**Kick-off: tray robot for table service**

A restaurant chain is short of floor staff. It wants a food delivery robot in the shape of a waitress, which follows a tape on the floor, brings dishes to the tables on two trays and returns by itself. The chain buys for many sites at once, and its own staff will look after the robots. Plan for 200 a year.

- Payload: 15 kg, split between the trays in any way. Under it a tray's front edge may sink by 6 mm at most.
- Trays: each has a flat floor of at least 320 x 220 mm, between 650 and 1,100 mm above the ground for seated guests, with 200 mm free above the middle of the lower one. They lift off without tools and fit a 500 x 500 mm dishwasher rack.
- Size: at most 600 mm wide, 800 mm long, 1,650 mm high and 75 kg empty. It turns on the spot within a circle of 1,100 mm.
- Driving, loaded: 0.5 m/s, ramps of 1 in 20, floor edges of 3 mm. It stops within 250 mm, also when the power fails. Staff must be able to push it away when it is stopped or its battery is too low to drive.
- Loaded, it stays upright when tilted 10 degrees in any direction.
- Power: 24 V, 40 W on average, 10 hours on a charge, 8 hours to recharge.
- The sites have 30 mm magnetic tape, read from 20 to 30 mm above the floor, and 125 kHz tags at the tables. The robot halts for people and for table edges.
- Floors are wet-mopped and drinks get spilt; neither may reach the electrics. Staff change the batteries from outside with hand tools.

Our shop and regular suppliers cover casting, plastics moulding and forming, machining, sheet metal, printing, welding, tube work, springs, pressing, coating, rubber and circuit boards.

## Design

**What the load does to a standing figure**

As the basic tray load I take all 15 kg over one hand. With half the tray frame's weight that is about 190 N, some 300 mm ahead of the shoulder: 57 N m. The loaded robot is 75 kg, or 736 N, if I hold the empty one to 60 kg. A figure of 1,500 mm puts the hands at 935 mm, so one tray can lie on them and the other hang below, both within a seated guest's reach.

**Turning inside 1,100 mm**

The trays reach 450 mm ahead of the column, so the turning centre has to lie well forward. A steered front wheel with a fixed rear axle 140 mm behind the column would swing the lower rail's corner, 221 mm out and 448 mm ahead, round a circle of 1,256 mm. That fails. Two driven wheels, 360 mm apart on an axle 40 mm ahead of the column, turn about their own middle. The same corner then sweeps about 930 mm.

**Four castors stand, two wheels pull**

Six rigid wheels would leave the drive wheels hanging over any hollow. So the body stands on four 50 mm castors near the rim of the base, and each drive slides on two 12 mm rods, pressed down by two springs. A spring is squeezed from 50 to 33 mm at 2.4 N/mm, which gives 41 N. Four of them and the drives' own weight put about 230 N on the tyres. A wheel can drop 7 mm, down to rubber stop washers 9 mm thick, which are glued to the base plate; at the foot of a ramp it needs 176 x 203 / 379 / 20 = 4.7 mm. Upward it meets a rubber buffer after 2 mm, and so props the figure when it heels.

Loaded, I estimate the centre of mass at 77 mm ahead of the column and 500 mm up. The trailing front castors touch 216 mm ahead, so the body tips forward at atan(139/500), about 15 degrees. On the way there the springs can push up its back by atan(7/176), 2.3 degrees, so the floor may tilt by only about 13. A drop of 14 mm would double what the springs take. The two 6 kg batteries stand behind the axle to offset the trays.

**Torque, grip and brakes**

Accelerating at 0.4 m/s2 takes 30 N, the ramp 37 N, and rolling drag at an assumed 5 % another 37 N. That is 104 N, or 3.9 N m at each 150 mm wheel. A 60 W brushless motor at 3,000 rpm with a 40:1 gearhead gives 6 N m and 75 rpm, which is 0.59 m/s. Pushed sideways until it is about to tip, the loaded figure stands on one drive wheel and a front castor, and the wheel takes (216 - 77) / (216 - 40) = 79 % of the weight, 580 N. Its shaft is rated for 450 N, so the maker has to allow that brief overload, or a stronger shaft must replace it; either has to be tested.

Spring-applied brakes close when the power drops. Their 4 N m at each wheel make 107 N: even from the full 0.59 m/s the robot stops in 0.12 m on the level and 0.19 m down the ramp, plus the relay's delay. A release button on the back opens them without the controller.

**Two hands that carry 15 kg**

Moving arms would need 57 N m at each shoulder, nearly ten times what a drive gearhead gives, and the trays never have to move. Brackets straight from the column through the chest would be stiff, but they need openings just where drinks spill. So the arms are fixed, and steel tubes inside them carry the trays.

The tubes are 25 x 3 mm. Their section modulus is 1,022 mm3, so 57 N m gives 56 MPa. At the 8 mm cable hole near the shoulder, a twist of 28 MPa and bending of 14 MPa peak at about 130 MPa on the hole's edge, still well below the steel's yield of 235 MPa. Sag decides the size: the upper arms' bending alone lowers the tray's front by about 1.2 mm, and a 20 x 2 mm tube would make that 3.4 mm, with the rest of the arm softened alike. The tubes bolt to a shoulder bar on a column of 40 x 40 x 2 mm, which sees about 35 MPa across its cable hole. A 10 mm foot spreads the moment into a 5 mm deck on four pillars.

**Trays that go in the dishwasher**

Both trays are drawn from 1 mm stainless 304; a seamless tray for food is worth its press tools even at 200 of each kind a year. The walls slope by 12 degrees, and the rolled rim leaves no sharp edge. Four pressed feet drop into holes in the frame, so nothing needs undoing. The welded stainless frame also ties the hands together.

**A skin for 200 figures**

Injection tools for a skirt 717 mm tall suit far larger numbers. Vacuum-formed ABS needs one-sided tools, but it also needs shells that pull off them. Skirt, torso, head and arms are therefore split in halves, with flat ribs behind the seams and, except on the round head, 2 degrees of draft there. The waistband laps 8 mm over the skirt, and the torso laps 14 mm over its collar, so spills run down outside there. A drip roof covers the main board, and a 90 mm steel plinth fends off the mop.

Small brackets are printed in ABS, and the yoke on the chest in nylon. The chassis is laser-cut, bent and welded mild steel, powder coated. The pillars are turned.

**Reading the tape, seeing the table**

The guide sensor and tag reader hang on an acetal bracket in an open bay, 25 mm or more from the plate's steel, with their faces 26 mm above the floor. A scanner looks out of the plinth. The trays lead the hem by 100 mm, so a floor scanner alone would let them hit a table; an ultrasonic sensor in each lower rail looks ahead at 720 mm.

**Batteries, boards and leads**

Two 12 V, 20 Ah lead batteries hold 480 Wh at their 20-hour rate, which leaves about 11 hours at 40 W. Heavy wires stay in the base. The looms climb inside the column, and each hand's lead runs through its arm tube with M8 plugs at both ends. Motors, drivers, sensors, castors and switches are bought.

**Building it and opening it again**

The base plate takes its sensors and rods, then the drives, springs and pillars. The middle deck presses the springs down as it is screwed on, and the wheels go in through its notches. Batteries, upper deck, column and boards follow, then the skirt's front, the arms, the torso's front, the two backs, the tray frame and the head.

For a battery change, four M4 screws free the hatch and two M6 nuts the clamping bar. For more, the torso's back comes off first and then the skirt's, both by screws from outside.

**Against the brief**

- Payload: met by calculation, about 160 of 235 MPa at the worst hole in the arm tubes, with the load 110 mm further ahead: 57 + 147 x 0.11 = 73 N m.
- Sag: missed by estimate. It is about 4.4 mm with the load centred, 4.4 x 410 / 300 = 6.0 with it 110 mm further ahead, and more on one side if it all stands over one hand. Stiffer arm tubes must be worked out; to be tested.
- Tray floors: met, 376 x 248 mm flat on the smaller one, at 719 and 972 mm with their mats.
- Free height: met, 238 mm in the middle. In the rear corners, under the forearms, it is only about 145 mm.
- Lifting off and dishwasher: met, without fixings and 428 x 300 mm.
- Size: met, about 530 wide, 716 long, 1,500 high.
- Mass: 60 kg is an estimate; to be weighed.
- Turning circle: met, 930 mm.
- Speed and ramp: met by calculation on a dry floor that gives a friction of 104 / 230 = 0.45; the ramp's foot, where the springs slacken, and a wet ramp are to be tested.
- 3 mm edge: missed from a standing start. The front castors carry (736 x 77 + 506 x 163 - 230 x 40) / 379, about 340 N, so it takes about 185 N, and the drives give 160 N. On the move, lifting them costs 1 J of some 9 J. Front castors of 100 mm must replace them: they take about 125 N, but need wider wells, set further ahead, which only the larger base named below has room for; their start is to be tested for grip.
- Stopping: met by calculation with the brakes on a dry floor, also when the power fails. From 0.5 m/s down the ramp they take 0.13 m, which leaves over 0.2 s for relay and brakes to act. They need a friction of 0.47, so a wet floor is to be tested. A halt that only ramps the drives down is set to 0.8 m/s2, which from 0.5 m/s takes 0.25 / 1.6 = 0.16 m; at the 0.4 m/s2 of a start it would take 0.31 m and miss. Whether full glasses stand the harder ramp is to be tested.
- Pushing away: the button frees the brakes, though with no battery fitted they stay shut. The push that it takes to turn the gearheads backwards is to be tested.
- Tilt: not shown. Forward, about 13 degrees are estimated with the load centred, and atan((139 - 22)/500) - 2.3, nearly 11, with it 110 mm further ahead at a tray's edge. A centre of mass 37 mm higher would miss, so it has to be worked out with all 15 kg on the upper tray, and the sideways tilt with it at a tray's side. If the wheels could drop 14 mm, that would be under 9, a miss. To be tested, sideways too.
- Power: 24 V met; about 11 hours with new batteries if the average of 40 W holds, to be tested. Coils and logic can draw 36 W before the drives take any, so the average over a shift has to be worked out first. Aged to 80 %, the batteries would last only about 9 hours; they must be changed sooner or be larger.
- Recharging: about 6 hours at 4 A; to be tested.
- Tape and tags: met by calculation when new, with the sensor 26 mm up and a 125 kHz reader. Over the top of a ramp it dips to about 23 mm, and at the ramp's foot it rises to 29; to be tested. The bracket's spacers are 8 mm for that, since with 4 mm it would dip to 19 and miss. Castors worn by more than 2 mm call for thicker spacers under the bracket.
- Halting: to be tested.
- Spills and mopping: missed. The apron's grille lets a spill through to the loudspeaker, and the scanner's and the ranger's windows in the plinth are open. All three need a seal that lets sound or the sensors' light through; to be tested.
- Battery change: met, from outside with hand tools.

One weakness stays. The narrow, short base lets someone who leans on a shoulder with an estimated 59 to 95 N overturn the robot. The least is forward, with the load at a tray's edge and the springs' 2.3 degrees bringing the weight another 20 mm ahead: 736 x (117 - 20) / 1,200. A wider and longer base would cure that, at the expense of the slim figure. It has to come, within the 600 x 800 mm allowed and with low ballast if need be; the push that it must stand is to be set in the risk assessment, and tested. Wheel drop and reader spacers must then be settled again, since castors further apart need more drop at a ramp's foot and spread the sensor's height beyond 23 to 29 mm.

Open points, none of them in the model below yet:

- Holding up its release, since people could be hurt: base width and length.
- Holding it up too, since the brief is missed without them: front castors, stiffer arm tubes, and seals at the grille and the plinth's two sensor windows.

design.py (build123d, millimetres) builds the pieces and their assembly, and ends with product, the parts list, where each made piece names the folder of its shop programs. Part 1 of 4:

FILE: design.py
"""Two-tray waitress robot: a tape-guided differential drive under a fixed figure. It faces -y; +x is its left side."""
import functools
import math

from build123d import *


X, Y, Z = Vector(1, 0, 0), Vector(0, 1, 0), Vector(0, 0, 1)
SIDES = (1, -1)
UP = (Align.CENTER, Align.CENTER, Align.MIN)
DOWN = (Align.CENTER, Align.CENTER, Align.MAX)
CLEAR = {3: 3.4, 4: 4.5, 5: 5.5, 6: 6.6, 8: 9}  # clearance hole for each thread
PITCH = {3: 0.5, 4: 0.7, 5: 0.8, 6: 1, 8: 1.25}
LEAD_IN, GLUE, SEAM, PAINT = 0.5, 0.2, 0.15, 0.04
GROMMET_HOLE, GROMMET_WALL = 20, 2
CLINCH, CLINCH_SHANK = {3: (4.2, 6.3, 1.5), 4: (5.4, 7.9, 2)}, 0.9  # self-clinching nuts: hole, body and height
TAPPING_HOLES = (3.2, 2.3)  # clearance and pilot for a 2.9 tapping screw
COUNTERSINK = 2.24  # ISO 10642: the head is so many diameters across

# Base pan
PAN_Z, PAN_T, PAN_R = 30, 5, 228  # plate
PAN_ENDS = {-1: -110, 1: 25}  # centres of its round front and back; it reaches forward under the trays
PAN_TOP, PAN_STRAIGHT, PAN_Y = PAN_Z + PAN_T, PAN_ENDS[1] - PAN_ENDS[-1], (PAN_ENDS[1] + PAN_ENDS[-1]) / 2
PLINTH_T, PLINTH_H, PLINTH_GAP = 2, 90, 23  # the gap's half angle at the front
COVER_ANGLE, COVER_SCREW_ANGLE, COVER_SCREW_Z = 27, 25, (17, 57)
SCAN_WINDOW, SCAN_WINDOW_Z, SCAN_WINDOW_R = (176, 45), 37, 12
LOW_WINDOW, LOW_WINDOW_Z = (25, 15), 5
SOCKET_Z, SOCKET_HOLE = 40, 16.5  # GX16 charging socket
WHEEL_NOTCH, WHEEL_PORT = (148, 146), 25  # the notch's inner edge and length; the port lets a driver at the wheel's screw
SCANNER_Y, SCANNER_PITCH, SCANNER_POST = -323, 52, 30
RANGER_Y, RANGER_PITCH = -330, 14
NOSE_POST_D, NOSE_POST_PITCH, NOSE_POST_Y = 10, 96, -308
READER_BAY, READER_BAY_Y = (210, 200), -186  # leaves 25 or more free of steel round the guide sensor and the tag reader
GUIDE_Y, TAG_Y, READER_SCREWS, READER_HOLE, READER_T, READER_W, READER_SPACER = -136, -218, 50, 3.6, 5, 26, 8  # the drive brackets droop past the reader bracket
READER_FEET = [(124, GUIDE_Y), (-124, GUIDE_Y), (0, -296)]

# Four castors, small enough to swing right at the pan's rim
CASTOR_AT, CASTOR_WELL = {-1: (112, 129), 1: (127, 115)}, 102  # front and rear; y from the centres of the pan's ends
CASTOR_H, CASTOR_D, CASTOR_W, CASTOR_TRAIL, CASTOR_T, CASTOR_PLATE, CASTOR_BOLTS = 70, 50, 20, 23, 2, (60, 60), (48, 48)
BRIDGE_T, BRIDGE_W, BRIDGE_SPAN, BRIDGE_TAB, BRIDGE_PORT = 3, 62, 84, 20, (16, 17)  # the port's width and depth

# Drive units; stations are measured along the axle from the middle of the robot
TRACK, WHEEL_D, TYRE_W, RIM_D = 360, 150, 36, 126
DROOP, BUMP = 7, 2  # enough for a ramp's foot; more would let the springs heel the figure forward. Upward a wheel soon meets its buffer, and then props the figure sideways
AXLE_Y, AXLE_Z = -40, WHEEL_D / 2  # ahead of the column, so that the springs leave load on the rear castors with the trays full
GEAR_X, GEAR_SQUARE, GEAR_L, MOTOR_L, GEAR_PCD, GEAR_OFFSET = 152, 80, 45, 49, 94, 15  # the shaft lies below the case's middle
GEAR_BOSS, GEAR_BOSS_L, GEAR_SHAFT, GEAR_SHAFT_L, GEAR_COLLAR, BOSS_PLAY = 34, 6, 15, 35, 20, 0.4
GEAR_Z = AXLE_Z + GEAR_OFFSET
BRAKE_D, BRAKE_L = 56, 28
BRACKET_T, BRACKET_W, EAR_W, EAR_OUT, EAR_Z, EAR_RELIEF = 4, 160, 34, 44, 36, 5
BRACKET_X = GEAR_X + BRACKET_T
ROD_D, ROD_X, ROD_Y, ROD_PLAY, ROD_SPIGOT, SPIGOT_PLAY = 12, 129, 63, 0.1, (10, 4), 0.03
BUSH_D, BUSH_L, BUSH_FLANGE, BUSH_FLANGE_T = 18, 8, 24, 3
SPRING_D, SPRING_WIRE, SPRING_COILS, SPRING_FREE = 20, 1.8, 7.5, 50  # 2.4 N/mm, 40 N fitted: they give the tyres their grip, and the castors hold the figure upright
BUFFER_X, BUFFER_D, BUFFER_H = 130, 40, 30  # 200 N/mm
HUB_X, HUB_L, HUB_D, WHEEL_THREAD = 160, 28, 32, 14
WHEEL_KEY = (5, 20, 3)  # DIN 6885: width, length, depth in the shaft
RIM_T, WEB_T, WEB_HOLES = 5, 6, (6, 20, 76)
WHEEL_WASHER, ROD_WASHER = (25, 5.3, 1.5), (17, 6.4, 3)

# Decks and what stands on them
DECK_T, DECK_Z, DECK_R, DECK_FRONT, TOP_DECK_T, TOP_DECK_Z, TOP_DECK, PLATE_T = 4, 162, 255, 338, 5, 366, (244, 312), 3
DECK_TOP, TOP_DECK_TOP = DECK_Z + DECK_T, TOP_DECK_Z + TOP_DECK_T
DECK_NOTCH, MOTOR_WINDOW, MOTOR_WINDOW_Y = (186, 158), (200, 88), AXLE_Y - 5  # the wheels and the gear motors lift out through these
PILLAR_D, PILLAR_GRID, LOWER_PILLAR_GRID, PILLAR_THREAD, TOMMY_HOLE = 16, (210, 280), (400, 200), 20, 5
LUG, LUG_FOOT, LUG_SCREWS, LUG_ANGLES, SKIRT_HOLE = (40, 30, 16), (36, 8), (-26, 22), {-1: 48, 1: 38}, 6.5  # width, height, depth; the foot's depth and height
BATTERY, BATTERY_X, BATTERY_Y, TIE_ROD_X, BATTERY_BAR = (77, 181, 167), 38.6, 136, 84, (192, 30)
BATTERY_TRAY_T, BATTERY_LIPS, BATTERY_PLAY, BATTERY_TABS = 1.5, (20, 10), 1.7, (20, 88)  # the rear lip is low, to slide the batteries out
BATTERY_Z = DECK_TOP + BATTERY_TRAY_T
DRIVER, DRIVER_X, DRIVER_Y, DRIVER_SCREWS = (75, 112, 34), 40, -192, 104
FUSE_AT, BREAKER_AT, SMALL_FUSE_AT, CHARGE_FUSE_AT = (-122, 190), (-122, 167), (122, 167), (122, 190)  # beside the batteries, behind the hatch
RELAY_AT, TERMINALS_AT, DIODE_AT, SWITCHGEAR_SCREWS = (-155, -6), (-155, -64), (145, 80), 44
MOTOR_HOLE, SENSOR_HOLE, CHARGER_HOLE, RISER_HOLE = (80, -110), (42, -110), (97, 214), (96, -105)  # for cables, on both sides
MAIN_BOARD, MAIN_BOARD_CORNER, MAIN_BOARD_Y, MAIN_BOARD_SCREWS, BOARD_T, BOARD_POST = (140, 84), 3, -110, (130, 74), 1.6, 10
PLUGS = {"converter": (-54, 33), "right hand": (-41, 33), "switch": (-27, 33), "eyes": (-15, 33), "screen": (-1, 33), "stop": (12, 33), "left hand": (25, 33),
         "voice": (39, 33), "radio": (53, 33), "supply": (-60, 20), "relay": (-60, 8), "tag": (-60, -5), "ranger": (-60, -19),
         "drivers": (60, 16), "guide": (60, 0), "scanner": (60, -16), "right brake": (-52, -33), "left brake": (52, -33)}  # on the main board
VH_PITCH = 3.96  # JST VH: the supply's and the stop button's plugs
ROOF, ROOF_T, ROOF_LIP, ROOF_SCREWS, ROOF_SCREWS_Y, ROOF_POST = (180, 110), 1.5, 10, 160, -25, 80  # over the main board
CONVERTER_AT, VOICE_AT, RADIO_AT, MODULE_SCREWS = (-45, 115), (45, 115), (90, 10), 66

# Column, shoulders and arm tubes
COLUMN, COLUMN_WALL, COLUMN_CORNER = 40, 2, 3
FOOT, FOOT_T, FOOT_BOLTS = 110, 10, 80
COLUMN_Z, SHOULDER_Z, SHOULDER_HALF = TOP_DECK_TOP + FOOT_T, 1145, 92
COLUMN_L = SHOULDER_Z - COLUMN / 2 - COLUMN_Z
LOOM_HOLE, LOOM_IN_Z, LOOM_OUT_Z = 25, 430, 1075
BACK_PLATE, BACK_PLATE_Z, CHEST_SCREWS, CONSOLE_SCREWS = (144, 76), 995, (72, 54), (120, 54)
ARM_SOCKET_X, ARM_SOCKET_HOLE, ARM_SOCKET_H, LEAD_PLUG = 58, 8.2, 8, (10, 36)  # M8 round connectors
SHOULDER_FLANGE_T, ARM_FLANGE_T, FLANGE, FLANGE_CORNER, FLANGE_GRID, DOWEL_D, DOWEL_R, DOWEL_FIT = 8, 10, (72, 62), 16, (57, 26), 6, 24, 0.03
TUBE_PILOT, TUBE_PLAY, LEAD_OUT_X = 4, 0.3, 132  # the tube's end stands out of its flange into the shoulder's
FLANGE_X, NECK_TUBE_Z = SHOULDER_HALF + SHOULDER_FLANGE_T, SHOULDER_Z + COLUMN / 2
TUBE_D, TUBE_WALL, TUBE_BEND, NECK_TUBE_TOP = 25, 3, 50, 1259
ARM_X, TOE_IN, ELBOW_Z, FOREARM_RISE, HAND_Z, TUBE_REACH = 208, 5, 807, 27, 935, 352
SLEEVE_D, SLEEVE_WALL, SLEEVES = 12, 2.5, {"Short sleeve": (335, 49), "Long sleeve": (285, 59)}  # reach and length
BUSH_HOLE, WRIST_REACH, WRIST_GRIP, SHOULDER_GRIP = 8, 160, 20, 4

# Trays and their frame
TRAY, TRAY_T, TRAY_CORNER, TRAY_SLOPE, TRAY_FILLET = (428, 300), 1, 40, 12, 4
TRAY_BEAD = 5  # the rim is rolled under, through three quarters of a turn
DIMPLE, DIMPLE_GRID, DIMPLE_SEAT = (17, 11, 3), (300, 180), 19  # top, bottom and depth of the feet that locate a tray in the frame
UPPER_TRAY, LOWER_TRAY = dict(y=-280, z=969, high=42, floor=390), dict(y=-300, z=716, high=21, floor=384)
MAT, MAT_T, MAT_CORNER = (340, 230), 2, 15
FRAME_T, SIDE_T, CARRIER_T, CARRIER_HALF, CARRIER_DEEP, CARRIER_WINDOW, HAND_SINK = 4, 3, 5, 218, 220, (266, 190), 13.8
CARRIER_Z = UPPER_TRAY["z"] - CARRIER_T
BOX_Y, BOX_L, BOX_Z, BOX_H, BOX_T, BOX_SLOT = -272, 126, 917, 86, 1.5, (5, 18)
BOX_FLOOR, HAND_SOCKET_HOLE, HAND_SOCKET_H, HAND_SOCKET_TAIL, FRAME_BUSH_AT = 40, 10.2, 8, 10, (-28, -3)  # the floor carries an M8 round socket
HAND_BOARD, HAND_BOARD_CORNER, HAND_BOARD_UP, HAND_BOARD_SCREWS, HAND_SPACER = (42, 36), 3, 6, 27, 3
HAND_PLUGS = {"touch": -15, "tray": -7.5, "lead": 7.5, "rail": 15}  # in a row across the hand board
BAR, BAR_WALL, BAR_CORNER, STRUT_TOP, STRUT_FOOT, RAIL_Z = 20, 1.5, 2, 940, 714, 720
STRUT_X = CARRIER_HALF + SIDE_T + BAR / 2
STRUTS = {"Front strut": (-295, 30), "Rear strut": (-230, 10)}  # y at the top, lean
TIE_W, RAIL_SENSOR, RAIL_CAP_T, RAIL_CAP_L, RAIL_SCREW_AT = 32, (12, 36), 3, 46, 40
PANEL, PANEL_T, PANEL_SCREWS, PANEL_WINDOW, PANEL_BACK = 86, 8, 60, (48, 66), 1  # 86-type wall switch; the window behind it lets fingers at the hand board
TRAY_SENSORS_X = (0, -40)  # one looks up through the upper tray's middle, one down at the lower mat, clear of its hole
TRAY_SENSOR, TRAY_SENSOR_SCREWS, TRAY_SENSOR_HOLE, TRAY_WINDOW, SENSOR_BAR = (32, 18, 5), 24, 8, 18, 24
CLIP_X, CLIP_D, CLIP_T, CLIP_REACH = 145, 3, 1.2, 9.5

ARCH_POINTS, DRAFT, SHELL, ARM_WALL, PANEL_WALL = 21, 2, 3, 2.5, 2
RIB_T, RIB_DEEP, SKIRT_RIB_DEEP = 8, 6, 12  # a rib lies behind each seam, half in either shell
HEM_Z, SKIRT_TOP, TORSO_Z, COLLAR_TOP, ARMHOLE_X = 105, 822, 886, 1232, 153
ARMHOLE, ARMHOLE_Z = (78, 90), 1142  # under the shoulders
SKIRT_ROWS = [  # z, half width, depth to the back and to the front, fullness of the front
    (85, 265, 265, 351, 2.2), (180, 261, 261, 345, 2.18), (260, 256, 255, 330, 2.13), (340, 250, 246, 307, 2.08), (420, 241, 233, 278, 2.04), (500, 227, 215, 243, 2.01),
    (580, 207, 191, 205, 2), (665, 181, 160, 163, 2), (725, 159, 136, 136, 2), (785, 139, 113, 113, 2), (845, 120, 94, 94, 2)]
WAIST_LIP, WAIST_COLLAR = 8, 14  # the waistband laps over the skirt by its lip and under the torso by its collar, like roof tiles
WAIST_Z, WAIST_TOP = SKIRT_TOP - WAIST_LIP, TORSO_Z + WAIST_COLLAR
WAIST_ROWS = [(831, 131, 105), (842, 135, 109), (856, 137, 111), (871, 135, 108), (880, 128, 100), (887, 122, 93), (895, 121, 92), (912, 121, 92)]  # inside sizes
TORSO_ROWS = [  # z, half width, depth to the front and to the back, fullness
    (874, 127, 99, 99, 2), (900, 131, 102, 100, 2), (960, 142, 110, 100, 2.3), (1025, 150, 118, 100, 2.6), (1080, 153, 118, 100, 2.7),
    (1140, 160, 106, 95, 2.7), (1180, 157, 89, 83, 2.6), (1202, 145, 73, 71, 2.5), (1212, 122, 63, 62, 2.3), (1216, 84, 58, 58, 2.1),
    (1221, 62, 56, 56, 2), (1230, 55, 55, 55, 2), (1244, 54, 54, 54, 2)]
ARM_ROWS = [  # y, z, half thickness, depth outward and inward, lean of the section, fullness
    (0, 1203, 12, 7, 24, 0, 2), (0, 1199, 26, 15, 48, 0, 2.1), (0, 1188, 40, 23, 70, 0, 2.4), (0, 1165, 49, 29, 84, 0, 2.7), (0, 1135, 51, 33, 84, 0, 2.8),
    (0, 1110, 49, 33, 68, 0, 2.6), (0, 1088, 46, 33, 46, 0, 2.4), (0, 1050, 42, 34, 34, 0, 2.4), (0, 970, 40, 34, 34, 0, 2.4), (0, 900, 38, 35, 37, 0, 2.6),
    (-7, 870, 38, 35, 39, 30, 2.8), (-28, 849, 39, 35, 39, 60, 3), (-55, 842, 39, 35, 38, 90, 3), (-80, 848, 38, 34, 36, 113, 2.8),
    (-160, 888, 31, 28, 29, 117, 2.5), (-225, 919, 25, 23, 23, 111, 2.5), (-280, 931, 23, 24, 24, 96, 3), (-340, 935, 18, 27, 27, 92, 3.4),
    (-390, 940, 13, 26, 26, 91, 3.5), (-407, 940, 12, 23, 23, 90, 3.3), (-414, 940, 9.5, 18, 18, 90, 2.8), (-417, 940, 5, 10, 10, 90, 2.2)]
APRON_EDGE, APRON_BACK = [(0, 268), (119, 311), (183, 379), (205, 470), (201, 570), (186, 690)], 22
HEART_Z, HEART_PITCH, HEART_HOLE = 635, (10, 9), 4
HEART = [(2, 3), (1, 2, 3, 4), range(5), range(5), range(4), range(3), range(2), (0,)]  # columns of each row, mirrored
SPEAKER_Z, SPEAKER_Y, SPEAKER_WINDOW, SPEAKER_CUT, SPEAKER_SCREWS = 605, -152, (96, 82), 73, 63
HATCH_Z, HATCH, HATCH_WINDOW, HATCH_SCREWS, RIVET_NUT_HOLE, RIVET_NUT_HEAD = 262, (340, 226), (292, 190), (316, 150), 6, 1
SPLICE_Z, SPLICE, SPLICE_SCREW_Y = {"Lower splice": 470, "Upper splice": 770}, (52, 24, 11), 14  # width, height and least thickness
WINDOW_CORNER, SCREEN_CORNER = 16, 6
CHEST_PLATE, CHEST_PLATE_Z, CHEST_PLATE_T, CHEST_PLATE_CORNER = (152, 172), (1114, 1225), 1.5, 12  # at its lower edge and above the shoulders
CHEST_PLATE_BACK, CHEST_PLATE_NECK, CHEST_PLATE_LEAN = 48, 66, 35  # it ends on top of the shoulders and under the scarf
CONSOLE, CONSOLE_Z, CONSOLE_Y, CONSOLE_DRAFT, CONSOLE_FILLET = (160, 196), 1042, 106, 15, 8  # a flat on the back
CHEST_MOUNT, CHEST_LEG = (96, 72), 6
SCREEN_Z, SCREEN_CUT, SCREEN_SCREWS, BUTTON_X, BUTTON_Z, BUTTON_HOLE = 1080, (112, 76), (124, 60), 38, 985, 22.3
SADDLE_Z, SADDLE_H = 1010, 24

# Head
HEAD_R, HEAD_WALL, JAW_Z, BROW_Z, HEAD_TOP, NECK_R, NECK_Z, NECK_FILLET = 91, 2.5, 1338, 1424, 1462, 50, 1233, 8
VISOR_Z, VISOR_H, VISOR_T, VISOR_ANGLE, VISOR_R = 1377, 102, 2, 80, HEAD_R + GLUE / 2
EYE, EYE_Z, EYE_ANGLE, PUPIL, PUPIL_UP = (58, 68), 1372, 30, (17, 34), 5
EYE_WINDOW, EYE_WINDOW_CORNER = (53, 64), 25  # behind each lens
EYE_BOARD, EYE_BOARD_CORNER, EYE_BOARD_Y, EYE_SCREWS, EYE_LAMPS_X = (140, 80), 16, -46, 60, 43
MOUTH_DIP, MOUTH_CUTTER, MOUTH_DEEP, MIC_PORT, MIC_D, MIC_L = 26, 10, 1.2, 3, 12, 6  # the dip is an angle below the jaw's centre
NECK_PLATE_T, NECK_HUB, NECK_TAB, NECK_TAB_R, NECK_SCREW_Z = 4, 68, (12, 23), 47.1, 1244
FACE_BRACKET, FACE_BRACKET_T, FACE_BRACKET_TOE, FACE_BRACKET_FEET = (28, 148), 2, -13, ((16, 0), (0, -22))
CAP_R, CAP_RIM, CAP_H, CAP_CROWN, CAP_FILLET, CAP_TILT, CAP_LEAN, CAP_TOP = 93.8, 7, 75, 400, 16, 7, 11, 1500  # rim and crown lie above the brow's centre
CAP_DENT, CAP_DENT_AT, CAP_DENT_RISE, CAP_DENT_FILLET = 60, (-86, 29), 22, 6  # radius, where it starts in y and z, its slope and its edge
CAP_BOSS = (14, 10)
CAP_SCREWS = (35, 12)  # angles from the back and above the brow


# ---------------------------------------------------------------- helpers

def facing(point, way, x_dir=None):
    """A place whose z points that way."""
    return Plane(origin=Vector(point), z_dir=Vector(way), x_dir=x_dir).location


def grid(size, centre=(0, 0)):
    """The corners of a hole pattern; a size of 0 leaves a row of two."""
    return [(centre[0] + u, centre[1] + v) for u in sorted({size[0] / 2, -size[0] / 2}, reverse=True) for v in sorted({size[1] / 2, -size[1] / 2})]


def circle_of(diameter, count, start=0):
    return [(diameter / 2 * math.cos(a), diameter / 2 * math.sin(a)) for a in (math.radians(start + 360 * k / count) for k in range(count))]


def holes(diameter, places):
    """Round holes in the sketch that is being drawn."""
    with Locations(*places):
        Circle(diameter / 2, mode=Mode.SUBTRACT)


def room(x0, x1, y0, y1, z0, z1):
    return Solid.make_box(x1 - x0, y1 - y0, z1 - z0, Plane((x0, y0, z0)))


def turned(points):
    """The half section of a round piece through (radius, z) points."""
    return Plane.XZ * Face(Wire.make_polygon([(r, z, 0) for r, z in points]))


def folded(points, thickness):
    """The section of a bent strip along these points of its middle line; the inside radius is one thickness."""
    points = [Vector(p) for p in points]
    ways = [(b - a).normalized() for a, b in zip(points, points[1:])]
    left = [Z.cross(w) for w in ways]
    mitres = [left[0], *((a + b) / (1 + a.dot(b)) for a, b in zip(left, left[1:])), left[-1]]
    edges = {side: [p + m * (side * thickness / 2) for p, m in zip(points, mitres)] for side in SIDES}
    face = Face(Wire.make_polygon(edges[-1] + edges[1][::-1]))
    for k, (a, b) in enumerate(zip(ways, ways[1:]), 1):
        for side in SIDES:
            inner = a.cross(b).Z * side > 0
            face = face.fillet_2d(thickness * (1 if inner else 2), [face.vertices().sort_by_distance(edges[side][k])[0]])
    return face


def sector(radius, half_angle):
    """A wedge about -y."""
    corners = [Vector(0, -2 * radius).rotate(Axis.Z, a) for a in (-half_angle, -half_angle / 2, 0, half_angle / 2, half_angle)]
    return Face(Wire.make_polygon([(0, 0, 0), *corners]))


def box_section(size, wall, corner):
    with BuildSketch() as section:
        RectangleRounded(size, size, corner)
        RectangleRounded(size - 2 * wall, size - 2 * wall, corner - wall, mode=Mode.SUBTRACT)
    return section.sketch


def flowing(rows, count, span):
    """Rows at even steps, on curves that pass through the given ones and never overshoot; the first span figures of a row are lengths."""
    steps = [math.dist(a[:span], b[:span]) for a, b in zip(rows, rows[1:])]
    rates = [[(v - u) / h for u, v in zip(a, b)] for a, b, h in zip(rows, rows[1:], steps)]
    slopes = [rates[0], *([2 * p * q / (p + q) if p * q > 0 else 0 for p, q in zip(a, b)] for a, b in zip(rates, rates[1:])), rates[-1]]
    out = []
    for i in range(count):
        s, k = i * sum(steps) / (count - 1), 0
        while k < len(steps) - 1 and s > steps[k]:
            s, k = s - steps[k], k + 1
        t, h = s / steps[k], steps[k]
        out.append([(1 + 2 * t) * (1 - t) ** 2 * a + t * (1 - t) ** 2 * h * p + t * t * (3 - 2 * t) * b + t * t * (t - 1) * h * q
                    for a, b, p, q in zip(rows[k], rows[k + 1], slopes[k], slopes[k + 1])])
    return out


def arch(centre, across, out, full=2):
    """Points of half a section, from -across over out to +across. full: 2 is an ellipse, 3 fuller. The sides lean in by the draft."""
    points = []
    for k in range(ARCH_POINTS):
        c, s = -math.cos(k * math.pi / (ARCH_POINTS - 1)), math.sin(k * math.pi / (ARCH_POINTS - 1))
        r = (abs(c) ** full + abs(s) ** full) ** (-1 / full)
        lean = math.tan(math.radians(DRAFT)) * r * s * (1 - r * s) * out.length / across.length
        points.append(centre + across * (r * c * (1 - lean)) + out * (r * s))
    return points


def half_body(arches, inset=0.0, past=0.0, shut=False):
    """The solid lofted through arches, its skin moved in by inset and carried on by past beyond the parting plane. shut: the ends move in too."""
    pull = (arches[0][ARCH_POINTS // 2] - (arches[0][0] + arches[0][-1]) / 2).normalized()
    last, wires = len(arches) - 1, []
    hand = math.copysign(1, (arches[1][0] - arches[0][0]).cross(arches[0][-1] - arches[0][0]).dot(pull))
    for i, row in enumerate(arches):
        points = []
        for k, point in enumerate(row):
            along = arches[min(i + 1, last)][k] - arches[max(i - 1, 0)][k]
            around = row[k + 1] - row[k - 1] if 0 < k < ARCH_POINTS - 1 else pull * (1 if k == 0 else -1)
            move = along.cross(around).normalized() * (-hand * inset)
            if i in (0, last):
                inward = (row[-1] - row[0]).cross(pull).normalized() * (hand if i == 0 else -hand)
                move += inward * (inset * shut - move.dot(inward))
            points.append(point + move)
        flare = (row[-1] - row[0]).normalized() * (past * math.tan(math.radians(DRAFT)))
        feet = [points[-1], *([points[-1] - pull * past + flare, points[0] - pull * past - flare] if past else []), points[0]]
        wires.append(Wire([Edge.make_spline(points, parameters=list(range(ARCH_POINTS))), *(Edge.make_line(p, q) for p, q in zip(feet, feet[1:]))]))
    return Solid.make_loft(wires)


PAST = 12  # how far bodies and forming tools run on beyond a parting plane
FAR = 400  # outside every shell


@functools.cache
def skirt_body(side, inset=0.0):
    """side: -1 is the front, 1 the back."""
    rows = flowing(SKIRT_ROWS, 16, 3)
    return half_body([arch(Z * z, X * a, Y * -front, n) if side < 0 else arch(Z * z, X * a, Y * back) for z, a, back, front, n in rows], inset, PAST + inset)


@functools.cache
def torso_body(side, inset=0.0):
    rows = flowing(TORSO_ROWS, 44, 2)
    return half_body([arch(Z * z, X * a, Y * (front * side if side < 0 else back), n) for z, a, front, back, n in rows], inset, PAST + inset)


@functools.cache
def arm_body(side, inset=0.0):
    """The left arm about its own middle plane. side: 1 is its outer half, -1 the inner."""
    rows = flowing(ARM_ROWS, 80, 5)
    arches = [arch(Vector(0, y, z), Y.rotate(Axis.X, -lean) * h, X * (out if side > 0 else -inward), n) for y, z, h, out, inward, lean, n in rows]
    return half_body(arches, inset, PAST + inset, shut=True)


def on_skin(body, start, way):
    """Where a ray first meets a body, and the outward normal there."""
    ray = Axis(start, way)
    point, normal = min((hit for face in body.faces() for hit in face.find_intersection_points(ray)), key=lambda hit: (hit[0] - ray.position).length)
    return point, normal * -math.copysign(1, normal.dot(ray.direction))


def upright(side):
    """The plane to sketch on, in x and z, for a cut from the front (-1) or the back (1)."""
    return Plane.XZ.offset(-side * FAR)


def arm_place(side):
    return Pos(side * ARM_X, 0, 0) * Rot(0, 0, -side * TOE_IN)


def hand_bolts():
    """x and y of the four bolts through the hands."""
    return [tuple((arm_place(side) * Pos(0, -reach, 0)).position)[:2] for reach, _ in SLEEVES.values() for side in SIDES]


def heart_holes():
    return sorted({(side * column * HEART_PITCH[0], HEART_Z - row * HEART_PITCH[1]) for row, columns in enumerate(HEART) for column in columns for side in SIDES})


def hatch_places():
    """Where the hatch's rivet nuts sit on the skirt."""
    return [facing(*on_skin(skirt_body(1), (x, 300, z), -Y)) for x, z in grid(HATCH_SCREWS, (0, HATCH_Z))]


def splice_places():
    """Where the back of the skirt is screwed to the splices: the lower pair, then the upper."""
    return [facing(*on_skin(skirt_body(1), (side * 300, SPLICE_SCREW_Y, z), X * -side)) for z in SPLICE_Z.values() for side in SIDES]


@functools.cache
def lug_places(end):
    """Where the front (-1) or back (1) lugs meet the inside of the skirt, on the middle deck; x looks outward."""
    ways = [Vector(side, 0).rotate(Axis.Z, side * end * LUG_ANGLES[end]) for side in SIDES]
    hits = [on_skin(skirt_body(end, SHELL + GLUE / 2), way * FAR + Z * DECK_TOP, -way) for way in ways]
    return [facing(point, Z, (normal.X, normal.Y, 0)) for point, normal in hits]


def lug_screws():
    return [tuple((place * Pos(x, y)).position)[:2] for end in (-1, 1) for place in lug_places(end) for x, y in grid((0, LUG_SCREWS[1]), (LUG_SCREWS[0], 0))]


def skirt_screws():
    """Where the back of the skirt is screwed to its lugs, from outside."""
    return [facing(*on_skin(skirt_body(1), (place * Pos(20, 0, LUG[1] / 2)).position, -place.x_axis.direction)) for place in lug_places(1)]


def on_plinth(angle, radius, z, end=-1):
    """A place on the pan's round front (-1) or back (1), looking outward."""
    way = Vector(0, end, 0).rotate(Axis.Z, -end * angle)
    return facing(Vector(0, PAN_ENDS[end], z) + way * radius, way)


def cover_screws(radius):
    return [on_plinth(side * COVER_SCREW_ANGLE, radius, z) for side in SIDES for z in COVER_SCREW_Z]


def wheel_ports():
    return [facing((side * (PAN_R + PLINTH_T), AXLE_Y, AXLE_Z - PAN_Z), X * side) for side in SIDES]


def neck_screws(radius):
    """Two on the back half, then two on the front."""
    return [facing((x, y, NECK_SCREW_Z), (x, y, 0)) for x, y in circle_of(2 * radius, 4, 45)]


def cap_screws(radius):
    ways = [Y.rotate(Axis.X, CAP_SCREWS[1]).rotate(Axis.Z, side * CAP_SCREWS[0]) for side in SIDES]
    return [facing(Z * BROW_Z + way * radius, way) for way in ways]


def on_mouth(radius):
    """A place on the line from the jaw's centre through the mouth, looking outward."""
    way = -Y.rotate(Axis.X, MOUTH_DIP)
    return facing(Z * JAW_Z + way * radius, way, X)


CAP_PLACE = Pos(0, 0, BROW_Z) * Rot(-CAP_TILT, 0, 0) * Pos(0, 0, CAP_RIM)
NECK_PLATE_TOP = NECK_TUBE_TOP + NECK_PLATE_T
WRIST_Z = ELBOW_Z + WRIST_REACH * math.tan(math.radians(FOREARM_RISE))
PILLARS, LOWER_PILLARS, NOSE_POSTS = grid(PILLAR_GRID), grid(LOWER_PILLAR_GRID, (0, AXLE_Y)), grid((NOSE_POST_PITCH, 0), (0, NOSE_POST_Y))
RODS, BUFFERS = grid((2 * ROD_X, 2 * ROD_Y), (0, AXLE_Y)), grid((2 * BUFFER_X, 0), (0, AXLE_Y))
CASTOR_AXES = [(side * x, PAN_ENDS[end] + end * y) for end, (x, y) in CASTOR_AT.items() for side in SIDES]
BRIDGES = [Pos(x, y) * Rot(0, 0, 90 if y > 0 else 0) for x, y in CASTOR_AXES]  # the rear ones stand across, clear of the battery rods
DRIVER_FEET = [p for side in SIDES for p in grid((0, DRIVER_SCREWS), (side * DRIVER_X, DRIVER_Y))]
SWITCHGEAR_FEET = [p for at in (FUSE_AT, BREAKER_AT, SMALL_FUSE_AT, CHARGE_FUSE_AT, DIODE_AT, RELAY_AT, TERMINALS_AT) for p in grid((SWITCHGEAR_SCREWS, 0), at)]
MODULE_FEET = [p for at in (CONVERTER_AT, VOICE_AT, RADIO_AT) for p in grid((0, MODULE_SCREWS), at)]
DECK_CABLE_HOLES = [(side * x, y) for x, y in (MOTOR_HOLE, SENSOR_HOLE, CHARGER_HOLE) for side in SIDES]
TOP_DECK_CABLE_HOLES = [(side * RISER_HOLE[0], RISER_HOLE[1]) for side in SIDES]
TIE_RODS = grid((2 * TIE_ROD_X, 0), (0, BATTERY_Y))
BOARD_POSTS = grid(MAIN_BOARD_SCREWS, (0, MAIN_BOARD_Y))
ROOF_POSTS = grid((ROOF_SCREWS, 0), (0, MAIN_BOARD_Y + ROOF_SCREWS_Y))
FLANGE_BOLTS = grid(FLANGE_GRID)
TRAY_SENSOR_FEET = [p for x in TRAY_SENSORS_X for p in grid((TRAY_SENSOR_SCREWS, 0), (x, UPPER_TRAY["y"]))]
CLIP_Y = BOX_Y + FRAME_BUSH_AT[0]
CLIP_SCREWS = grid((2 * CLIP_X, 0), (0, CLIP_Y + CLIP_REACH))
HAND_BOARD_FEET = grid((0, HAND_BOARD_SCREWS), (0, HAND_BOARD_UP))
SPRING_Z = GEAR_Z + EAR_Z + BUSH_FLANGE_T
STOP_T = GEAR_Z - EAR_Z - BUSH_FLANGE_T - DROOP - PAN_TOP


# ---------------------------------------------------------------- base

def wheel_notches(inner, long):
    """Open to both sides, in the sketch that is being drawn."""
    with Locations(*grid((2 * inner + long, 0), (0, AXLE_Y))):
        RectangleRounded(long, long, 4, mode=Mode.SUBTRACT)


def make_bottom_plate():
    with BuildPart() as plate:
        with BuildSketch():
            with Locations((0, PAN_Y)):
                SlotCenterToCenter(PAN_STRAIGHT, 2 * (PAN_R - GLUE), rotation=90)
            wheel_notches(*WHEEL_NOTCH)
            with Locations((0, READER_BAY_Y)):
                RectangleRounded(*READER_BAY, 25, mode=Mode.SUBTRACT)
            holes(CASTOR_WELL, CASTOR_AXES)
            holes(CLEAR[8], LOWER_PILLARS)
            holes(ROD_SPIGOT[0], RODS)
            holes(CLEAR[5], NOSE_POSTS)
            holes(CLEAR[4], grid((SCANNER_PITCH, 0), (0, SCANNER_Y)))
            holes(CLEAR[3], grid((RANGER_PITCH, 0), (0, RANGER_Y)))
            holes(4, READER_FEET)
        extrude(amount=PAN_T)
    return plate.part


def make_plinth():
    with BuildPart() as plinth:
        with BuildSketch():
            with Locations((0, PAN_Y)):
                SlotCenterToCenter(PAN_STRAIGHT, 2 * (PAN_R + PLINTH_T), rotation=90)
                SlotCenterToCenter(PAN_STRAIGHT, 2 * PAN_R, rotation=90, mode=Mode.SUBTRACT)
            add(Pos(0, PAN_ENDS[-1]) * sector(PAN_R, PLINTH_GAP), mode=Mode.SUBTRACT)
        extrude(amount=PLINTH_H)
        for d, places in ((CLINCH[4][0], cover_screws(PAN_R)), (SOCKET_HOLE, [on_plinth(0, PAN_R, SOCKET_Z, 1)]), (WHEEL_PORT, wheel_ports())):
            with Locations(*places):
                Cylinder(d / 2, 10, mode=Mode.SUBTRACT)
    return plinth.part


def bent_window(outline, radius):
    """A cutter for a window that is cut flat and then bent about z to that radius, toward -y."""
    sections = []
    for far in (0.8 * radius, 1.1 * radius):
        edges = [[Vector(far * math.tan(p.X / radius), -far, p.Y) for p in (edge @ (k / steps) for k in range(steps + 1))]
                 for edge in outline.outer_wire().order_edges() for steps in [24 if edge.is_closed else 6]]
        sections.append(Wire([Edge.make_spline(e[:-1], periodic=True) if len(edges) == 1 else Edge.make_spline(e) for e in edges]))
    return Solid.make_loft(sections, ruled=True)


def cover_windows():
    with BuildSketch() as windows:
        with Locations((0, SCAN_WINDOW_Z + SCAN_WINDOW[1] / 2)):
            RectangleRounded(*SCAN_WINDOW, SCAN_WINDOW_R)
        with Locations((0, LOW_WINDOW_Z + LOW_WINDOW[1] / 2)):
            RectangleRounded(*LOW_WINDOW, 1.5)
    return windows.faces()


def make_sensor_cover():
    inner, windows = PAN_R + PLINTH_T, cover_windows()
    with BuildPart() as cover:
        with BuildSketch():
            Circle(inner + PLINTH_T)
            Circle(inner, mode=Mode.SUBTRACT)
            add(sector(inner, COVER_ANGLE), mode=Mode.INTERSECT)
        extrude(amount=PLINTH_H)
        add([bent_window(window, inner + PLINTH_T / 2) for window in windows], mode=Mode.SUBTRACT)
        with Locations(*[Pos(0, -PAN_ENDS[-1]) * place for place in cover_screws(inner)]):
            Cylinder(CLEAR[4] / 2, 10, mode=Mode.SUBTRACT)
    return cover.part


def make_castor_bridge():
    """A channel under the middle deck, with a tab on each leg for the deck's slots; a port at each end lets a driver at a pillar's screw."""
    t, high, leg = BRIDGE_T, DECK_Z - CASTOR_H, (BRIDGE_SPAN + BRIDGE_T) / 2
    with BuildPart() as bridge:
        extrude(Plane.XZ * folded([(-leg, high), (-leg, t / 2), (leg, t / 2), (leg, high)], t), BRIDGE_W / 2, both=True)
        with Locations((-leg, 0, high), (leg, 0, high)):
            Box(t, BRIDGE_TAB, DECK_T - 1, align=UP)
        with BuildSketch():
            with Locations(*grid((0, BRIDGE_W))):
                SlotOverall(2 * BRIDGE_PORT[1], BRIDGE_PORT[0], rotation=90)
        extrude(amount=t, mode=Mode.SUBTRACT)
        with Locations(*grid(CASTOR_BOLTS)):
            Hole(CLEAR[6] / 2)
    return bridge.part


READER_HOLES = grid((READER_SCREWS, 0), (0, GUIDE_Y)) + grid((0, READER_SCREWS), (0, TAG_Y))


def make_reader_bracket():
    """Acetal, so that it leaves the tape's field and the reader's coil alone. The slots set the sensor across the tape, the spacers under its feet the height."""
    with BuildPart() as bracket:
        with BuildSketch() as outline:
            for a, b in (READER_FEET[:2], ((0, GUIDE_Y - READER_W / 2), READER_FEET[2])):
                SlotCenterPoint((Vector(a) + Vector(b)) / 2, b, READER_W)
            fillet(outline.vertices().sort_by_distance((0, GUIDE_Y, 0))[:2], 10)
            holes(CLEAR[4], READER_FEET)
            holes(READER_HOLE, READER_HOLES[2:])
            with Locations(*READER_HOLES[:2]):
                SlotCenterToCenter(6, READER_HOLE, mode=Mode.SUBTRACT)
        extrude(amount=READER_T)
    return bracket.part


def make_drive_bracket():
    """The web lies on z = 0 to the thickness, about the gearhead's middle; x runs down the robot, y along it, and the ears point inward."""
    ear, notch = EAR_Z - BRACKET_T / 2, BRACKET_W / 2 - EAR_W
    with BuildPart() as bracket:
        extrude(Plane.XZ * folded([(-ear, EAR_OUT), (-ear, BRACKET_T / 2), (ear, BRACKET_T / 2), (ear, EAR_OUT)], BRACKET_T), BRACKET_W / 2, both=True)
        Box(2 * GEAR_SQUARE, 2 * notch, 3 * EAR_OUT, mode=Mode.SUBTRACT)
        with BuildSketch():
            Rectangle(2 * (EAR_Z - 2 * BRACKET_T - 2), 2 * notch)
            RectangleRounded(GEAR_SQUARE + 2, 2 * (notch - EAR_RELIEF), 4)
            holes(GEAR_BOSS + BOSS_PLAY, [(GEAR_OFFSET, 0)])
            holes(CLEAR[5], circle_of(GEAR_PCD, 4, 45))
        extrude(amount=BRACKET_T)
        with Locations(*[facing((0, side * ROD_Y, BRACKET_X - ROD_X), X) for side in SIDES]):
            Hole(BUSH_D / 2)
    return bracket.part


def rod_profile():
    """The guide rod from its spigot up; z = 0 is the shoulder that stands on the bottom plate."""
    spigot, rod, low, long, c = (ROD_SPIGOT[0] - SPIGOT_PLAY) / 2, (ROD_D - ROD_PLAY) / 2, -ROD_SPIGOT[1], DECK_Z - PAN_TOP, LEAD_IN
    return [(spigot - c, low), (spigot, low + c), (spigot, 0), (rod, 0), (rod, long - c), (rod - c, long)]


def make_guide_rod():
    profile = rod_profile()
    low, high = profile[0][1], profile[-1][1]
    with BuildPart() as rod:
        revolve(turned([(0, low), *profile, (0, high)]), Axis.Z)
        with Locations(facing((0, 0, low), Z), facing((0, 0, high), -Z)):
            Cylinder(6 / 2, PILLAR_THREAD, align=UP, mode=Mode.SUBTRACT)
    return rod.part


def pillar(across, thread, length, tommy=False):
    with BuildPart() as post:
        Cylinder(across / 2, length, align=UP)
        chamfer(post.edges().filter_by(GeomType.CIRCLE), LEAD_IN)
        with Locations(facing((0, 0, 0), Z), facing((0, 0, length), -Z)):
            Cylinder(thread / 2, PILLAR_THREAD, align=UP, mode=Mode.SUBTRACT)
        if tommy:
            with Locations(facing((0, 0, length / 2), X)):
                Hole(TOMMY_HOLE / 2)
    return post.part


def make_lower_pillar():
    return pillar(PILLAR_D, 8, DECK_Z - PAN_TOP)


def make_nose_post():
    return pillar(NOSE_POST_D, 5, DECK_Z - PAN_TOP)


def make_upper_pillar():
    return pillar(PILLAR_D, 8, TOP_DECK_Z - DECK_TOP, tommy=True)


def tube(outer, bore, length):
    with BuildPart() as ring:
        Cylinder(outer / 2, length, align=UP)
        Hole(bore / 2)
    return ring.part


def make_spring():
    return tube(SPRING_D, SPRING_D - 2 * SPRING_WIRE, DECK_Z - SPRING_Z)


def make_stop_washer():
    return tube(BUSH_FLANGE + 2, ROD_D, STOP_T)


def make_middle_deck():
    with BuildPart() as deck:
        with BuildSketch():
            with BuildLine():
                CenterArc((0, 0), DECK_R, 0, 180)
                add(Edge.make_ellipse(DECK_R, DECK_FRONT, start_angle=180, end_angle=360))
            make_face()
            wheel_notches(*DECK_NOTCH)
            with Locations((0, MOTOR_WINDOW_Y)):
                RectangleRounded(*MOTOR_WINDOW, 8, mode=Mode.SUBTRACT)
            with Locations(*[place * Pos(*p) for place in BRIDGES for p in grid((BRIDGE_SPAN + BRIDGE_T, 0))]):
                Rectangle(BRIDGE_T + 3 * GLUE, BRIDGE_TAB + GLUE, mode=Mode.SUBTRACT)
            holes(CLEAR[8], PILLARS + LOWER_PILLARS + BUFFERS)
            holes(CLEAR[6], RODS + TIE_RODS)
            holes(CLEAR[5], NOSE_POSTS)
            holes(GROMMET_HOLE, DECK_CABLE_HOLES)
            holes(4, DRIVER_FEET + SWITCHGEAR_FEET + lug_screws())
        extrude(amount=DECK_T)
    return deck.part


def plate(size, corner, thickness, *drilled):
    """A flat plate with round corners; drilled: (diameter, places) for each kind of hole."""
    with BuildPart() as flat:
        with BuildSketch():
            RectangleRounded(*size, corner)
            for d, places in drilled:
                holes(d, places)
        extrude(amount=thickness)
    return flat.part


def make_upper_deck():
    """It takes the column's moment to the pillars."""
    return plate(TOP_DECK, 12, TOP_DECK_T, (CLEAR[8], PILLARS + grid((FOOT_BOLTS, FOOT_BOLTS))), (GROMMET_HOLE, TOP_DECK_CABLE_HOLES),
                 (CLEAR[5], ROOF_POSTS), (CLEAR[3], BOARD_POSTS), (4, MODULE_FEET))


def make_battery_bar():
    return plate(BATTERY_BAR, 5, PLATE_T, (CLEAR[6], grid((2 * TIE_ROD_X, 0))))


TRAY_WALLS = (BATTERY_X + BATTERY[0] / 2 + BATTERY_PLAY, BATTERY[1] / 2 + BATTERY_PLAY)  # of the battery tray, inside
BATTERY_FLOOR = 2 * (TRAY_WALLS[0] - 2 * BATTERY_TRAY_T)


def make_battery_tray():
    t, (front, rear), (near, far) = BATTERY_TRAY_T, BATTERY_LIPS, BATTERY_TABS
    x, y = (wall + t / 2 for wall in TRAY_WALLS)
    with BuildPart() as tray:
        extrude(Plane.YZ * folded([(-y, front), (-y, t / 2), (y, t / 2), (y, rear)], t), BATTERY_FLOOR / 2, both=True)
        for side in SIDES:
            extrude(Plane.XZ.offset(side * (near + far) / 2) * folded([(-x, front), (-x, t / 2), (x, t / 2), (x, front)], t), (far - near) / 2, both=True)
        with BuildSketch():
            RectangleRounded(*BATTERY_BAR, 5)
            holes(CLEAR[6], grid((2 * TIE_ROD_X, 0)))
        extrude(amount=t)
    return tray.part


def make_main_board():
    return plate(MAIN_BOARD, MAIN_BOARD_CORNER, BOARD_T, (3.2, grid(MAIN_BOARD_SCREWS)))


def make_board_roof():
    """Keeps drips off the main board. Its top lies on z = 0, and its four drip lips point to +z."""
    t, (x, y) = ROOF_T, ((size - ROOF_T) / 2 for size in ROOF)
    with BuildPart() as roof:
        for plane, half, other in ((Plane.XZ, x, y), (Plane.YZ, y, x)):
            extrude(plane * folded([(-half, ROOF_LIP), (-half, t / 2), (half, t / 2), (half, ROOF_LIP)], t), other - 2 * t, both=True)
        with Locations(*grid((ROOF_SCREWS, 0), (0, ROOF_SCREWS_Y))):
            Hole(CLEAR[5] / 2)
    return roof.part


def make_hand_board():
    return plate(HAND_BOARD, HAND_BOARD_CORNER, BOARD_T, (3.2, grid((0, HAND_BOARD_SCREWS))))


def make_eye_board():
    return plate(EYE_BOARD, EYE_BOARD_CORNER, BOARD_T, (3.2, grid((0, EYE_SCREWS))))


# ---------------------------------------------------------------- column, shoulders and arm tubes

def make_column_foot():
    return plate((FOOT, FOOT), 8, FOOT_T, (8, grid((FOOT_BOLTS, FOOT_BOLTS))))


def make_column():
    section = box_section(COLUMN, COLUMN_WALL, COLUMN_CORNER)
    with BuildPart() as column:
        extrude(section, COLUMN_L)
        with Locations(facing((0, 0, LOOM_IN_Z - COLUMN_Z), -Y), facing((0, 0, LOOM_OUT_Z - COLUMN_Z), Y)):
            Cylinder(LOOM_HOLE / 2, COLUMN, align=UP, mode=Mode.SUBTRACT)
    return column.part


def make_shoulder_bar():
    section = box_section(COLUMN, COLUMN_WALL, COLUMN_CORNER)
    with BuildPart() as bar:
        extrude(Plane.YZ * section, SHOULDER_HALF, both=True)
        Cylinder(LOOM_HOLE / 2, COLUMN, align=DOWN, mode=Mode.SUBTRACT)
        Cylinder(GROMMET_HOLE / 2, COLUMN, align=UP, mode=Mode.SUBTRACT)
    return bar.part


def make_neck_tube():
    return tube(TUBE_D, TUBE_D - 2 * TUBE_WALL, NECK_TUBE_TOP - NECK_TUBE_Z)


def make_back_plate():
    return plate(BACK_PLATE, 6, PLATE_T, (CLEAR[5], grid(CHEST_SCREWS) + grid(CONSOLE_SCREWS)), (ARM_SOCKET_HOLE, grid((2 * ARM_SOCKET_X, 0))))


def flange(thickness, bolt, dowel):
    return plate(FLANGE, FLANGE_CORNER, thickness, (TUBE_D + TUBE_PLAY, [(0, 0)]), (bolt, FLANGE_BOLTS), (dowel, [(0, -DOWEL_R)]))


def make_shoulder_flange():
    return flange(SHOULDER_FLANGE_T, CLEAR[6], DOWEL_D - DOWEL_FIT)


def make_arm_flange():
    """Welded to its tube in a jig that holds it by the dowel's hole, and the hand by its sleeves."""
    return flange(ARM_FLANGE_T, 6, DOWEL_D + DOWEL_FIT)


def arm_tube_path(side):
    """The corners of an arm tube's centre line, about the upper arm's axis."""
    toe = -Y.rotate(Axis.Z, -side * TOE_IN)
    wrist = (HAND_Z - ELBOW_Z) / math.tan(math.radians(FOREARM_RISE))
    return [Vector(side * (FLANGE_X - TUBE_PILOT - ARM_X), 0, SHOULDER_Z), Z * SHOULDER_Z, Z * ELBOW_Z, toe * wrist + Z * HAND_Z, toe * TUBE_REACH + Z * HAND_Z]


def arm_tube(side):
    corners, toe = arm_tube_path(side), Rot(0, 0, -side * TOE_IN)
    with BuildPart() as bent:
        with BuildLine() as path:
            FilletPolyline(*corners, radius=TUBE_BEND)
        with BuildSketch(Plane(corners[0], z_dir=X)):
            Circle(TUBE_D / 2)
            Circle(TUBE_D / 2 - TUBE_WALL, mode=Mode.SUBTRACT)
        sweep(path=path.line)
        with Locations(*[toe * Pos(0, -reach, HAND_Z) for reach, _ in SLEEVES.values()]):
            Cylinder((SLEEVE_D + 0.2) / 2, 2 * TUBE_D, mode=Mode.SUBTRACT)
        with Locations(toe * facing((0, -WRIST_REACH, WRIST_Z), X * side), facing((side * (LEAD_OUT_X - ARM_X), 0, SHOULDER_Z), -Z)):
            Cylinder(BUSH_HOLE / 2, TUBE_D, align=UP, mode=Mode.SUBTRACT)
    return bent.part


def make_left_arm_tube():
    return arm_tube(1)


def make_right_arm_tube():
    return arm_tube(-1)


def make_short_sleeve():
    return tube(SLEEVE_D, SLEEVE_D - 2 * SLEEVE_WALL, SLEEVES["Short sleeve"][1])

def make_long_sleeve():
    return tube(SLEEVE_D, SLEEVE_D - 2 * SLEEVE_WALL, SLEEVES["Long sleeve"][1])


# ---------------------------------------------------------------- trays and frame

def dimple(t):
    """What a foot encloses, t inside its outer face."""
    top, bottom, deep = DIMPLE
    less = t * math.tan(math.atan2(2 * deep, top - bottom) / 2)
    section = turned([(0, t - deep), (bottom / 2 - less, t - deep), (top / 2 - less, t), (top, t), (top, t + 1), (0, t + 1)])
    for corner, radius in (((bottom / 2, 0, t - deep), 3 * TRAY_T - t), ((top / 2, 0, t), 2 * TRAY_T + t)):
        section = section.fillet_2d(radius, [section.vertices().sort_by_distance(corner)[0]])
    return Solid.revolve(section, 360, Axis.Z)


def tray_form(size, inside):
    """What a tray's outer or inner face encloses, with a slab above its rim."""
    t, slope, margin = TRAY_T * inside, math.radians(TRAY_SLOPE), TRAY[0] - size["floor"]
    rim, foot = size["high"] - TRAY_T + t, dimple(t)
    with BuildPart() as form:
        for z in (t, rim):
            grow = z * math.tan(slope) - t / math.cos(slope)
            with BuildSketch(Plane.XY.offset(z)):
                RectangleRounded(size["floor"] + 2 * grow, TRAY[1] - margin + 2 * grow, TRAY_CORNER - margin / 2 + grow)
        loft(ruled=True)
        fillet(form.edges().group_by(Axis.Z)[0], TRAY_FILLET + TRAY_T - t)
        with Locations((0, 0, rim)):
            Box(TRAY[0] + 100, TRAY[1] + 100, 20, align=UP)
        fillet([e for e in form.edges().filter_by_position(Axis.Z, rim - 0.01, rim + 0.01) if abs(e.center().X) < TRAY[0] / 2 and abs(e.center().Y) < TRAY[1] / 2], TRAY_FILLET + t)
        with Locations(*grid(DIMPLE_GRID)):
            add(foot)
    return form.part


UPPER_TRAY_HOLES = [(TRAY_SENSOR_HOLE, (0, 0))]  # in the middle, so that the tray works either way round


def tray_outline(grow):
    """The sizes of the line along which the rim starts to curl, moved out by grow."""
    return *(long - TRAY_BEAD + 2 * grow for long in TRAY), TRAY_CORNER - TRAY_BEAD / 2 + grow


def drawn_tray(size, pierced, grow=0.0):
    """With a flat flange."""
    outer, inner = tray_form(size, False), tray_form(size, True)
    with BuildPart() as pan:
        add(outer)
        add(inner, mode=Mode.SUBTRACT)
        with BuildSketch():
            RectangleRounded(*tray_outline(grow))
        extrude(amount=size["high"], both=True, mode=Mode.INTERSECT)
        for d, place in pierced:
            with Locations(place):
                Cylinder(d / 2, 3 * TRAY_T, mode=Mode.SUBTRACT)
    return pan.part


def tray(size, pierced=()):
    """It stands in the frame by its four feet, and lifts off for washing."""
    drawn, r = drawn_tray(size, pierced), TRAY_BEAD / 2
    with BuildPart() as pan:
        add(drawn)
        with BuildSketch(Plane.XY.offset(size["high"] - r), mode=Mode.PRIVATE) as path:
            RectangleRounded(*tray_outline(0))
        with BuildSketch(Plane.XZ):
            with Locations((TRAY[0] / 2 - r, size["high"] - r)):
                Circle(r)
                Circle(r - TRAY_T, mode=Mode.SUBTRACT)
                Rectangle(r, r, align=(Align.MAX, Align.MIN), mode=Mode.SUBTRACT)
        sweep(path=path.sketch.face().outer_wire())
    return pan.part


def make_upper_tray():
    return tray(UPPER_TRAY, UPPER_TRAY_HOLES)


def make_lower_tray():
    return tray(LOWER_TRAY)


def make_tray_mat():
    return plate(MAT, MAT_CORNER, MAT_T, (TRAY_WINDOW + 1, [(0, 0)]))


def make_tray_window():
    """Set in silicone over the sensor's hole, so that nothing spilt runs through."""
    with BuildPart() as window:
        Cylinder(TRAY_WINDOW / 2, MAT_T, align=UP)
    return window.part


def make_carrier():
    """Lies under the upper tray and ties both hands together; their bolts are sunk in it. The bar across its window carries both tray sensors."""
    middle = (0, UPPER_TRAY["y"] - BOX_Y)
    with BuildPart() as carrier:
        with BuildSketch() as outline:
            Rectangle(2 * CARRIER_HALF, BOX_L - 10)
            with Locations(middle):
                Rectangle(2 * CARRIER_HALF - 50, CARRIER_DEEP)
                Rectangle(*CARRIER_WINDOW, mode=Mode.SUBTRACT)
                Rectangle(CARRIER_WINDOW[0], SENSOR_BAR)
            fillet([v for v in outline.vertices() if abs(v.X) < CARRIER_HALF - 1], 8)
            holes(DIMPLE_SEAT, grid(DIMPLE_GRID, middle))
            holes(TRAY_SENSOR_HOLE, [middle])
            for d, places in ((3, TRAY_SENSOR_FEET), (4, CLIP_SCREWS)):
                holes(d, [(x, y - BOX_Y) for x, y in places])
        extrude(amount=CARRIER_T)
        with Locations(*[(x, y - BOX_Y, CARRIER_T) for x, y in hand_bolts()]):
            CounterSinkHole(CLEAR[6] / 2, HAND_SINK / 2, counter_sink_angle=90)
    return carrier.part


def make_side_plate():
    return plate((BOX_L, BOX_H), 2, SIDE_T, (BUSH_HOLE, [FRAME_BUSH_AT]), (3, HAND_BOARD_FEET))


BOX_MIDDLE = BOX_T + BAR / 2  # of a side box, from its cover's face
BOX_SLOTS = [facing((side * BOX_L / 2, 0, BOX_MIDDLE), X * side, Z) for side in SIDES]
HAND_SOCKET = facing((0, BOX_T - BOX_H / 2, BOX_MIDDLE), -Y, X)


def make_side_cover():
    """A pan over the struts' ends, with a floor between them for the socket. Its face lies on z = 0, and its flanges rise to the side plate.
    Both ends have the slot, so that it serves either hand."""
    deep, t, half, top = BAR + BOX_T, BOX_T, (BOX_L - BOX_T) / 2, BOX_H / 2 - BOX_T / 2
    with BuildPart() as cover:
        extrude(Plane.XZ.offset(BOX_H / 2) * folded([(-half, deep), (-half, t / 2), (half, t / 2), (half, deep)], t), BOX_H - 2 * t, dir=Y)
        with BuildSketch():  # reliefs beside the floor
            with Locations((0, -BOX_H / 2)):
                RectangleRounded(BOX_FLOOR + 2 * t, 6 * t, 1)
        extrude(amount=t, mode=Mode.SUBTRACT)
        for y, long in ((top, BOX_L - 4 * t - 1), (-top, BOX_FLOOR)):
            extrude(Plane.YZ * folded([(0, t / 2), (y, t / 2), (y, deep)], t), long / 2, both=True)
        with BuildSketch():
            RectangleRounded(*PANEL_WINDOW, 3)
            with Locations(*grid((PANEL_SCREWS, 0))):
                Circle(CLINCH[3][0] / 2)
        extrude(amount=t, mode=Mode.SUBTRACT)
        with BuildSketch(*[Plane(place) for place in BOX_SLOTS]):
            SlotOverall(*BOX_SLOT[::-1], rotation=90)
        extrude(amount=-t, mode=Mode.SUBTRACT)
        with Locations(HAND_SOCKET):
            Cylinder(HAND_SOCKET_HOLE / 2, t, align=UP, mode=Mode.SUBTRACT)
    return cover.part


def strut_length(name):
    return (STRUT_TOP - STRUT_FOOT) / math.cos(math.radians(STRUTS[name][1]))


def strut(name):
    """Along -z from its top; both ends are cut level for its lean."""
    section, lean, long = box_section(BAR, BAR_WALL, BAR_CORNER), STRUTS[name][1], strut_length(name)
    with BuildPart() as bar:
        extrude(section, long + BAR, both=True)
        split(bisect_by=Plane((0, 0, 0), z_dir=Z.rotate(Axis.X, lean)), keep=Keep.BOTTOM)
        split(bisect_by=Plane((0, 0, -long), z_dir=Z.rotate(Axis.X, lean)), keep=Keep.TOP)
    return bar.part


def make_front_strut():
    return strut("Front strut")


def make_rear_strut():
    return strut("Rear strut")


RAIL_L = TRAY[1] - 10
RAIL_SCREW = facing((0, -BAR / 2, -RAIL_SCREW_AT), -Y)  # under a rail, from its front end


def make_rail():
    section = box_section(BAR, BAR_WALL, BAR_CORNER)
    with BuildPart() as rail:
        extrude(section, RAIL_L / 2, both=True)
        with Locations(facing((0, 0, 0), -Y)):
            Cylinder(BUSH_HOLE / 2, BAR, align=UP, mode=Mode.SUBTRACT)  # for its sensor's lead
        with Locations(Pos(0, 0, RAIL_L / 2) * RAIL_SCREW):
            Cylinder(TAPPING_HOLES[0] / 2, BAR / 2, align=DOWN, mode=Mode.SUBTRACT)
    return rail.part


def make_rail_cap():
    """Shuts a rail's square front end and gives the sensor a round seat. It is set in silicone and held by a screw; z = 0 is the rail's end."""
    spigot, (across, long) = BAR - 2 * BAR_WALL - 2 * GLUE, RAIL_SENSOR
    with BuildPart() as cap:
        with BuildSketch():
            RectangleRounded(BAR, BAR, BAR_CORNER)
        extrude(amount=RAIL_CAP_T)
        fillet(cap.edges().group_by(Axis.Z)[-1], 1)
        with BuildSketch():
            RectangleRounded(spigot, spigot, 1)
        extrude(amount=-RAIL_CAP_L)
        chamfer(cap.edges().group_by(Axis.Z)[0], LEAD_IN)
        with Locations((0, 0, RAIL_CAP_T)):
            CounterBoreHole(6 / 2, across / 2 + GLUE, long + LEAD_IN)
        with Locations(RAIL_SCREW):
            Cylinder(TAPPING_HOLES[1] / 2, BAR / 2, align=DOWN, mode=Mode.SUBTRACT)
    return cap.part


def make_tie():
    return plate((2 * STRUT_X - 3 * BAR, TIE_W), 1, FRAME_T, (DIMPLE_SEAT, grid((DIMPLE_GRID[0], 0))))


# ---------------------------------------------------------------- skin, in the robot's own frame

def prism(side, size, z, corner):
    """A rounded rectangle carried from the front or the back to the middle plane."""
    with BuildSketch(upright(side)) as outline:
        with Locations((0, z)):
            RectangleRounded(*size, corner)
    return Solid.extrude(outline.sketch.face(), Y * (-side * FAR))


def half_room(side, x, z0, z1, gap=SEAM / 2):
    """What is kept of a front (-1) or back (1) shell."""
    return room(-x, x, *sorted((side * gap, side * FAR)), z0, z1)
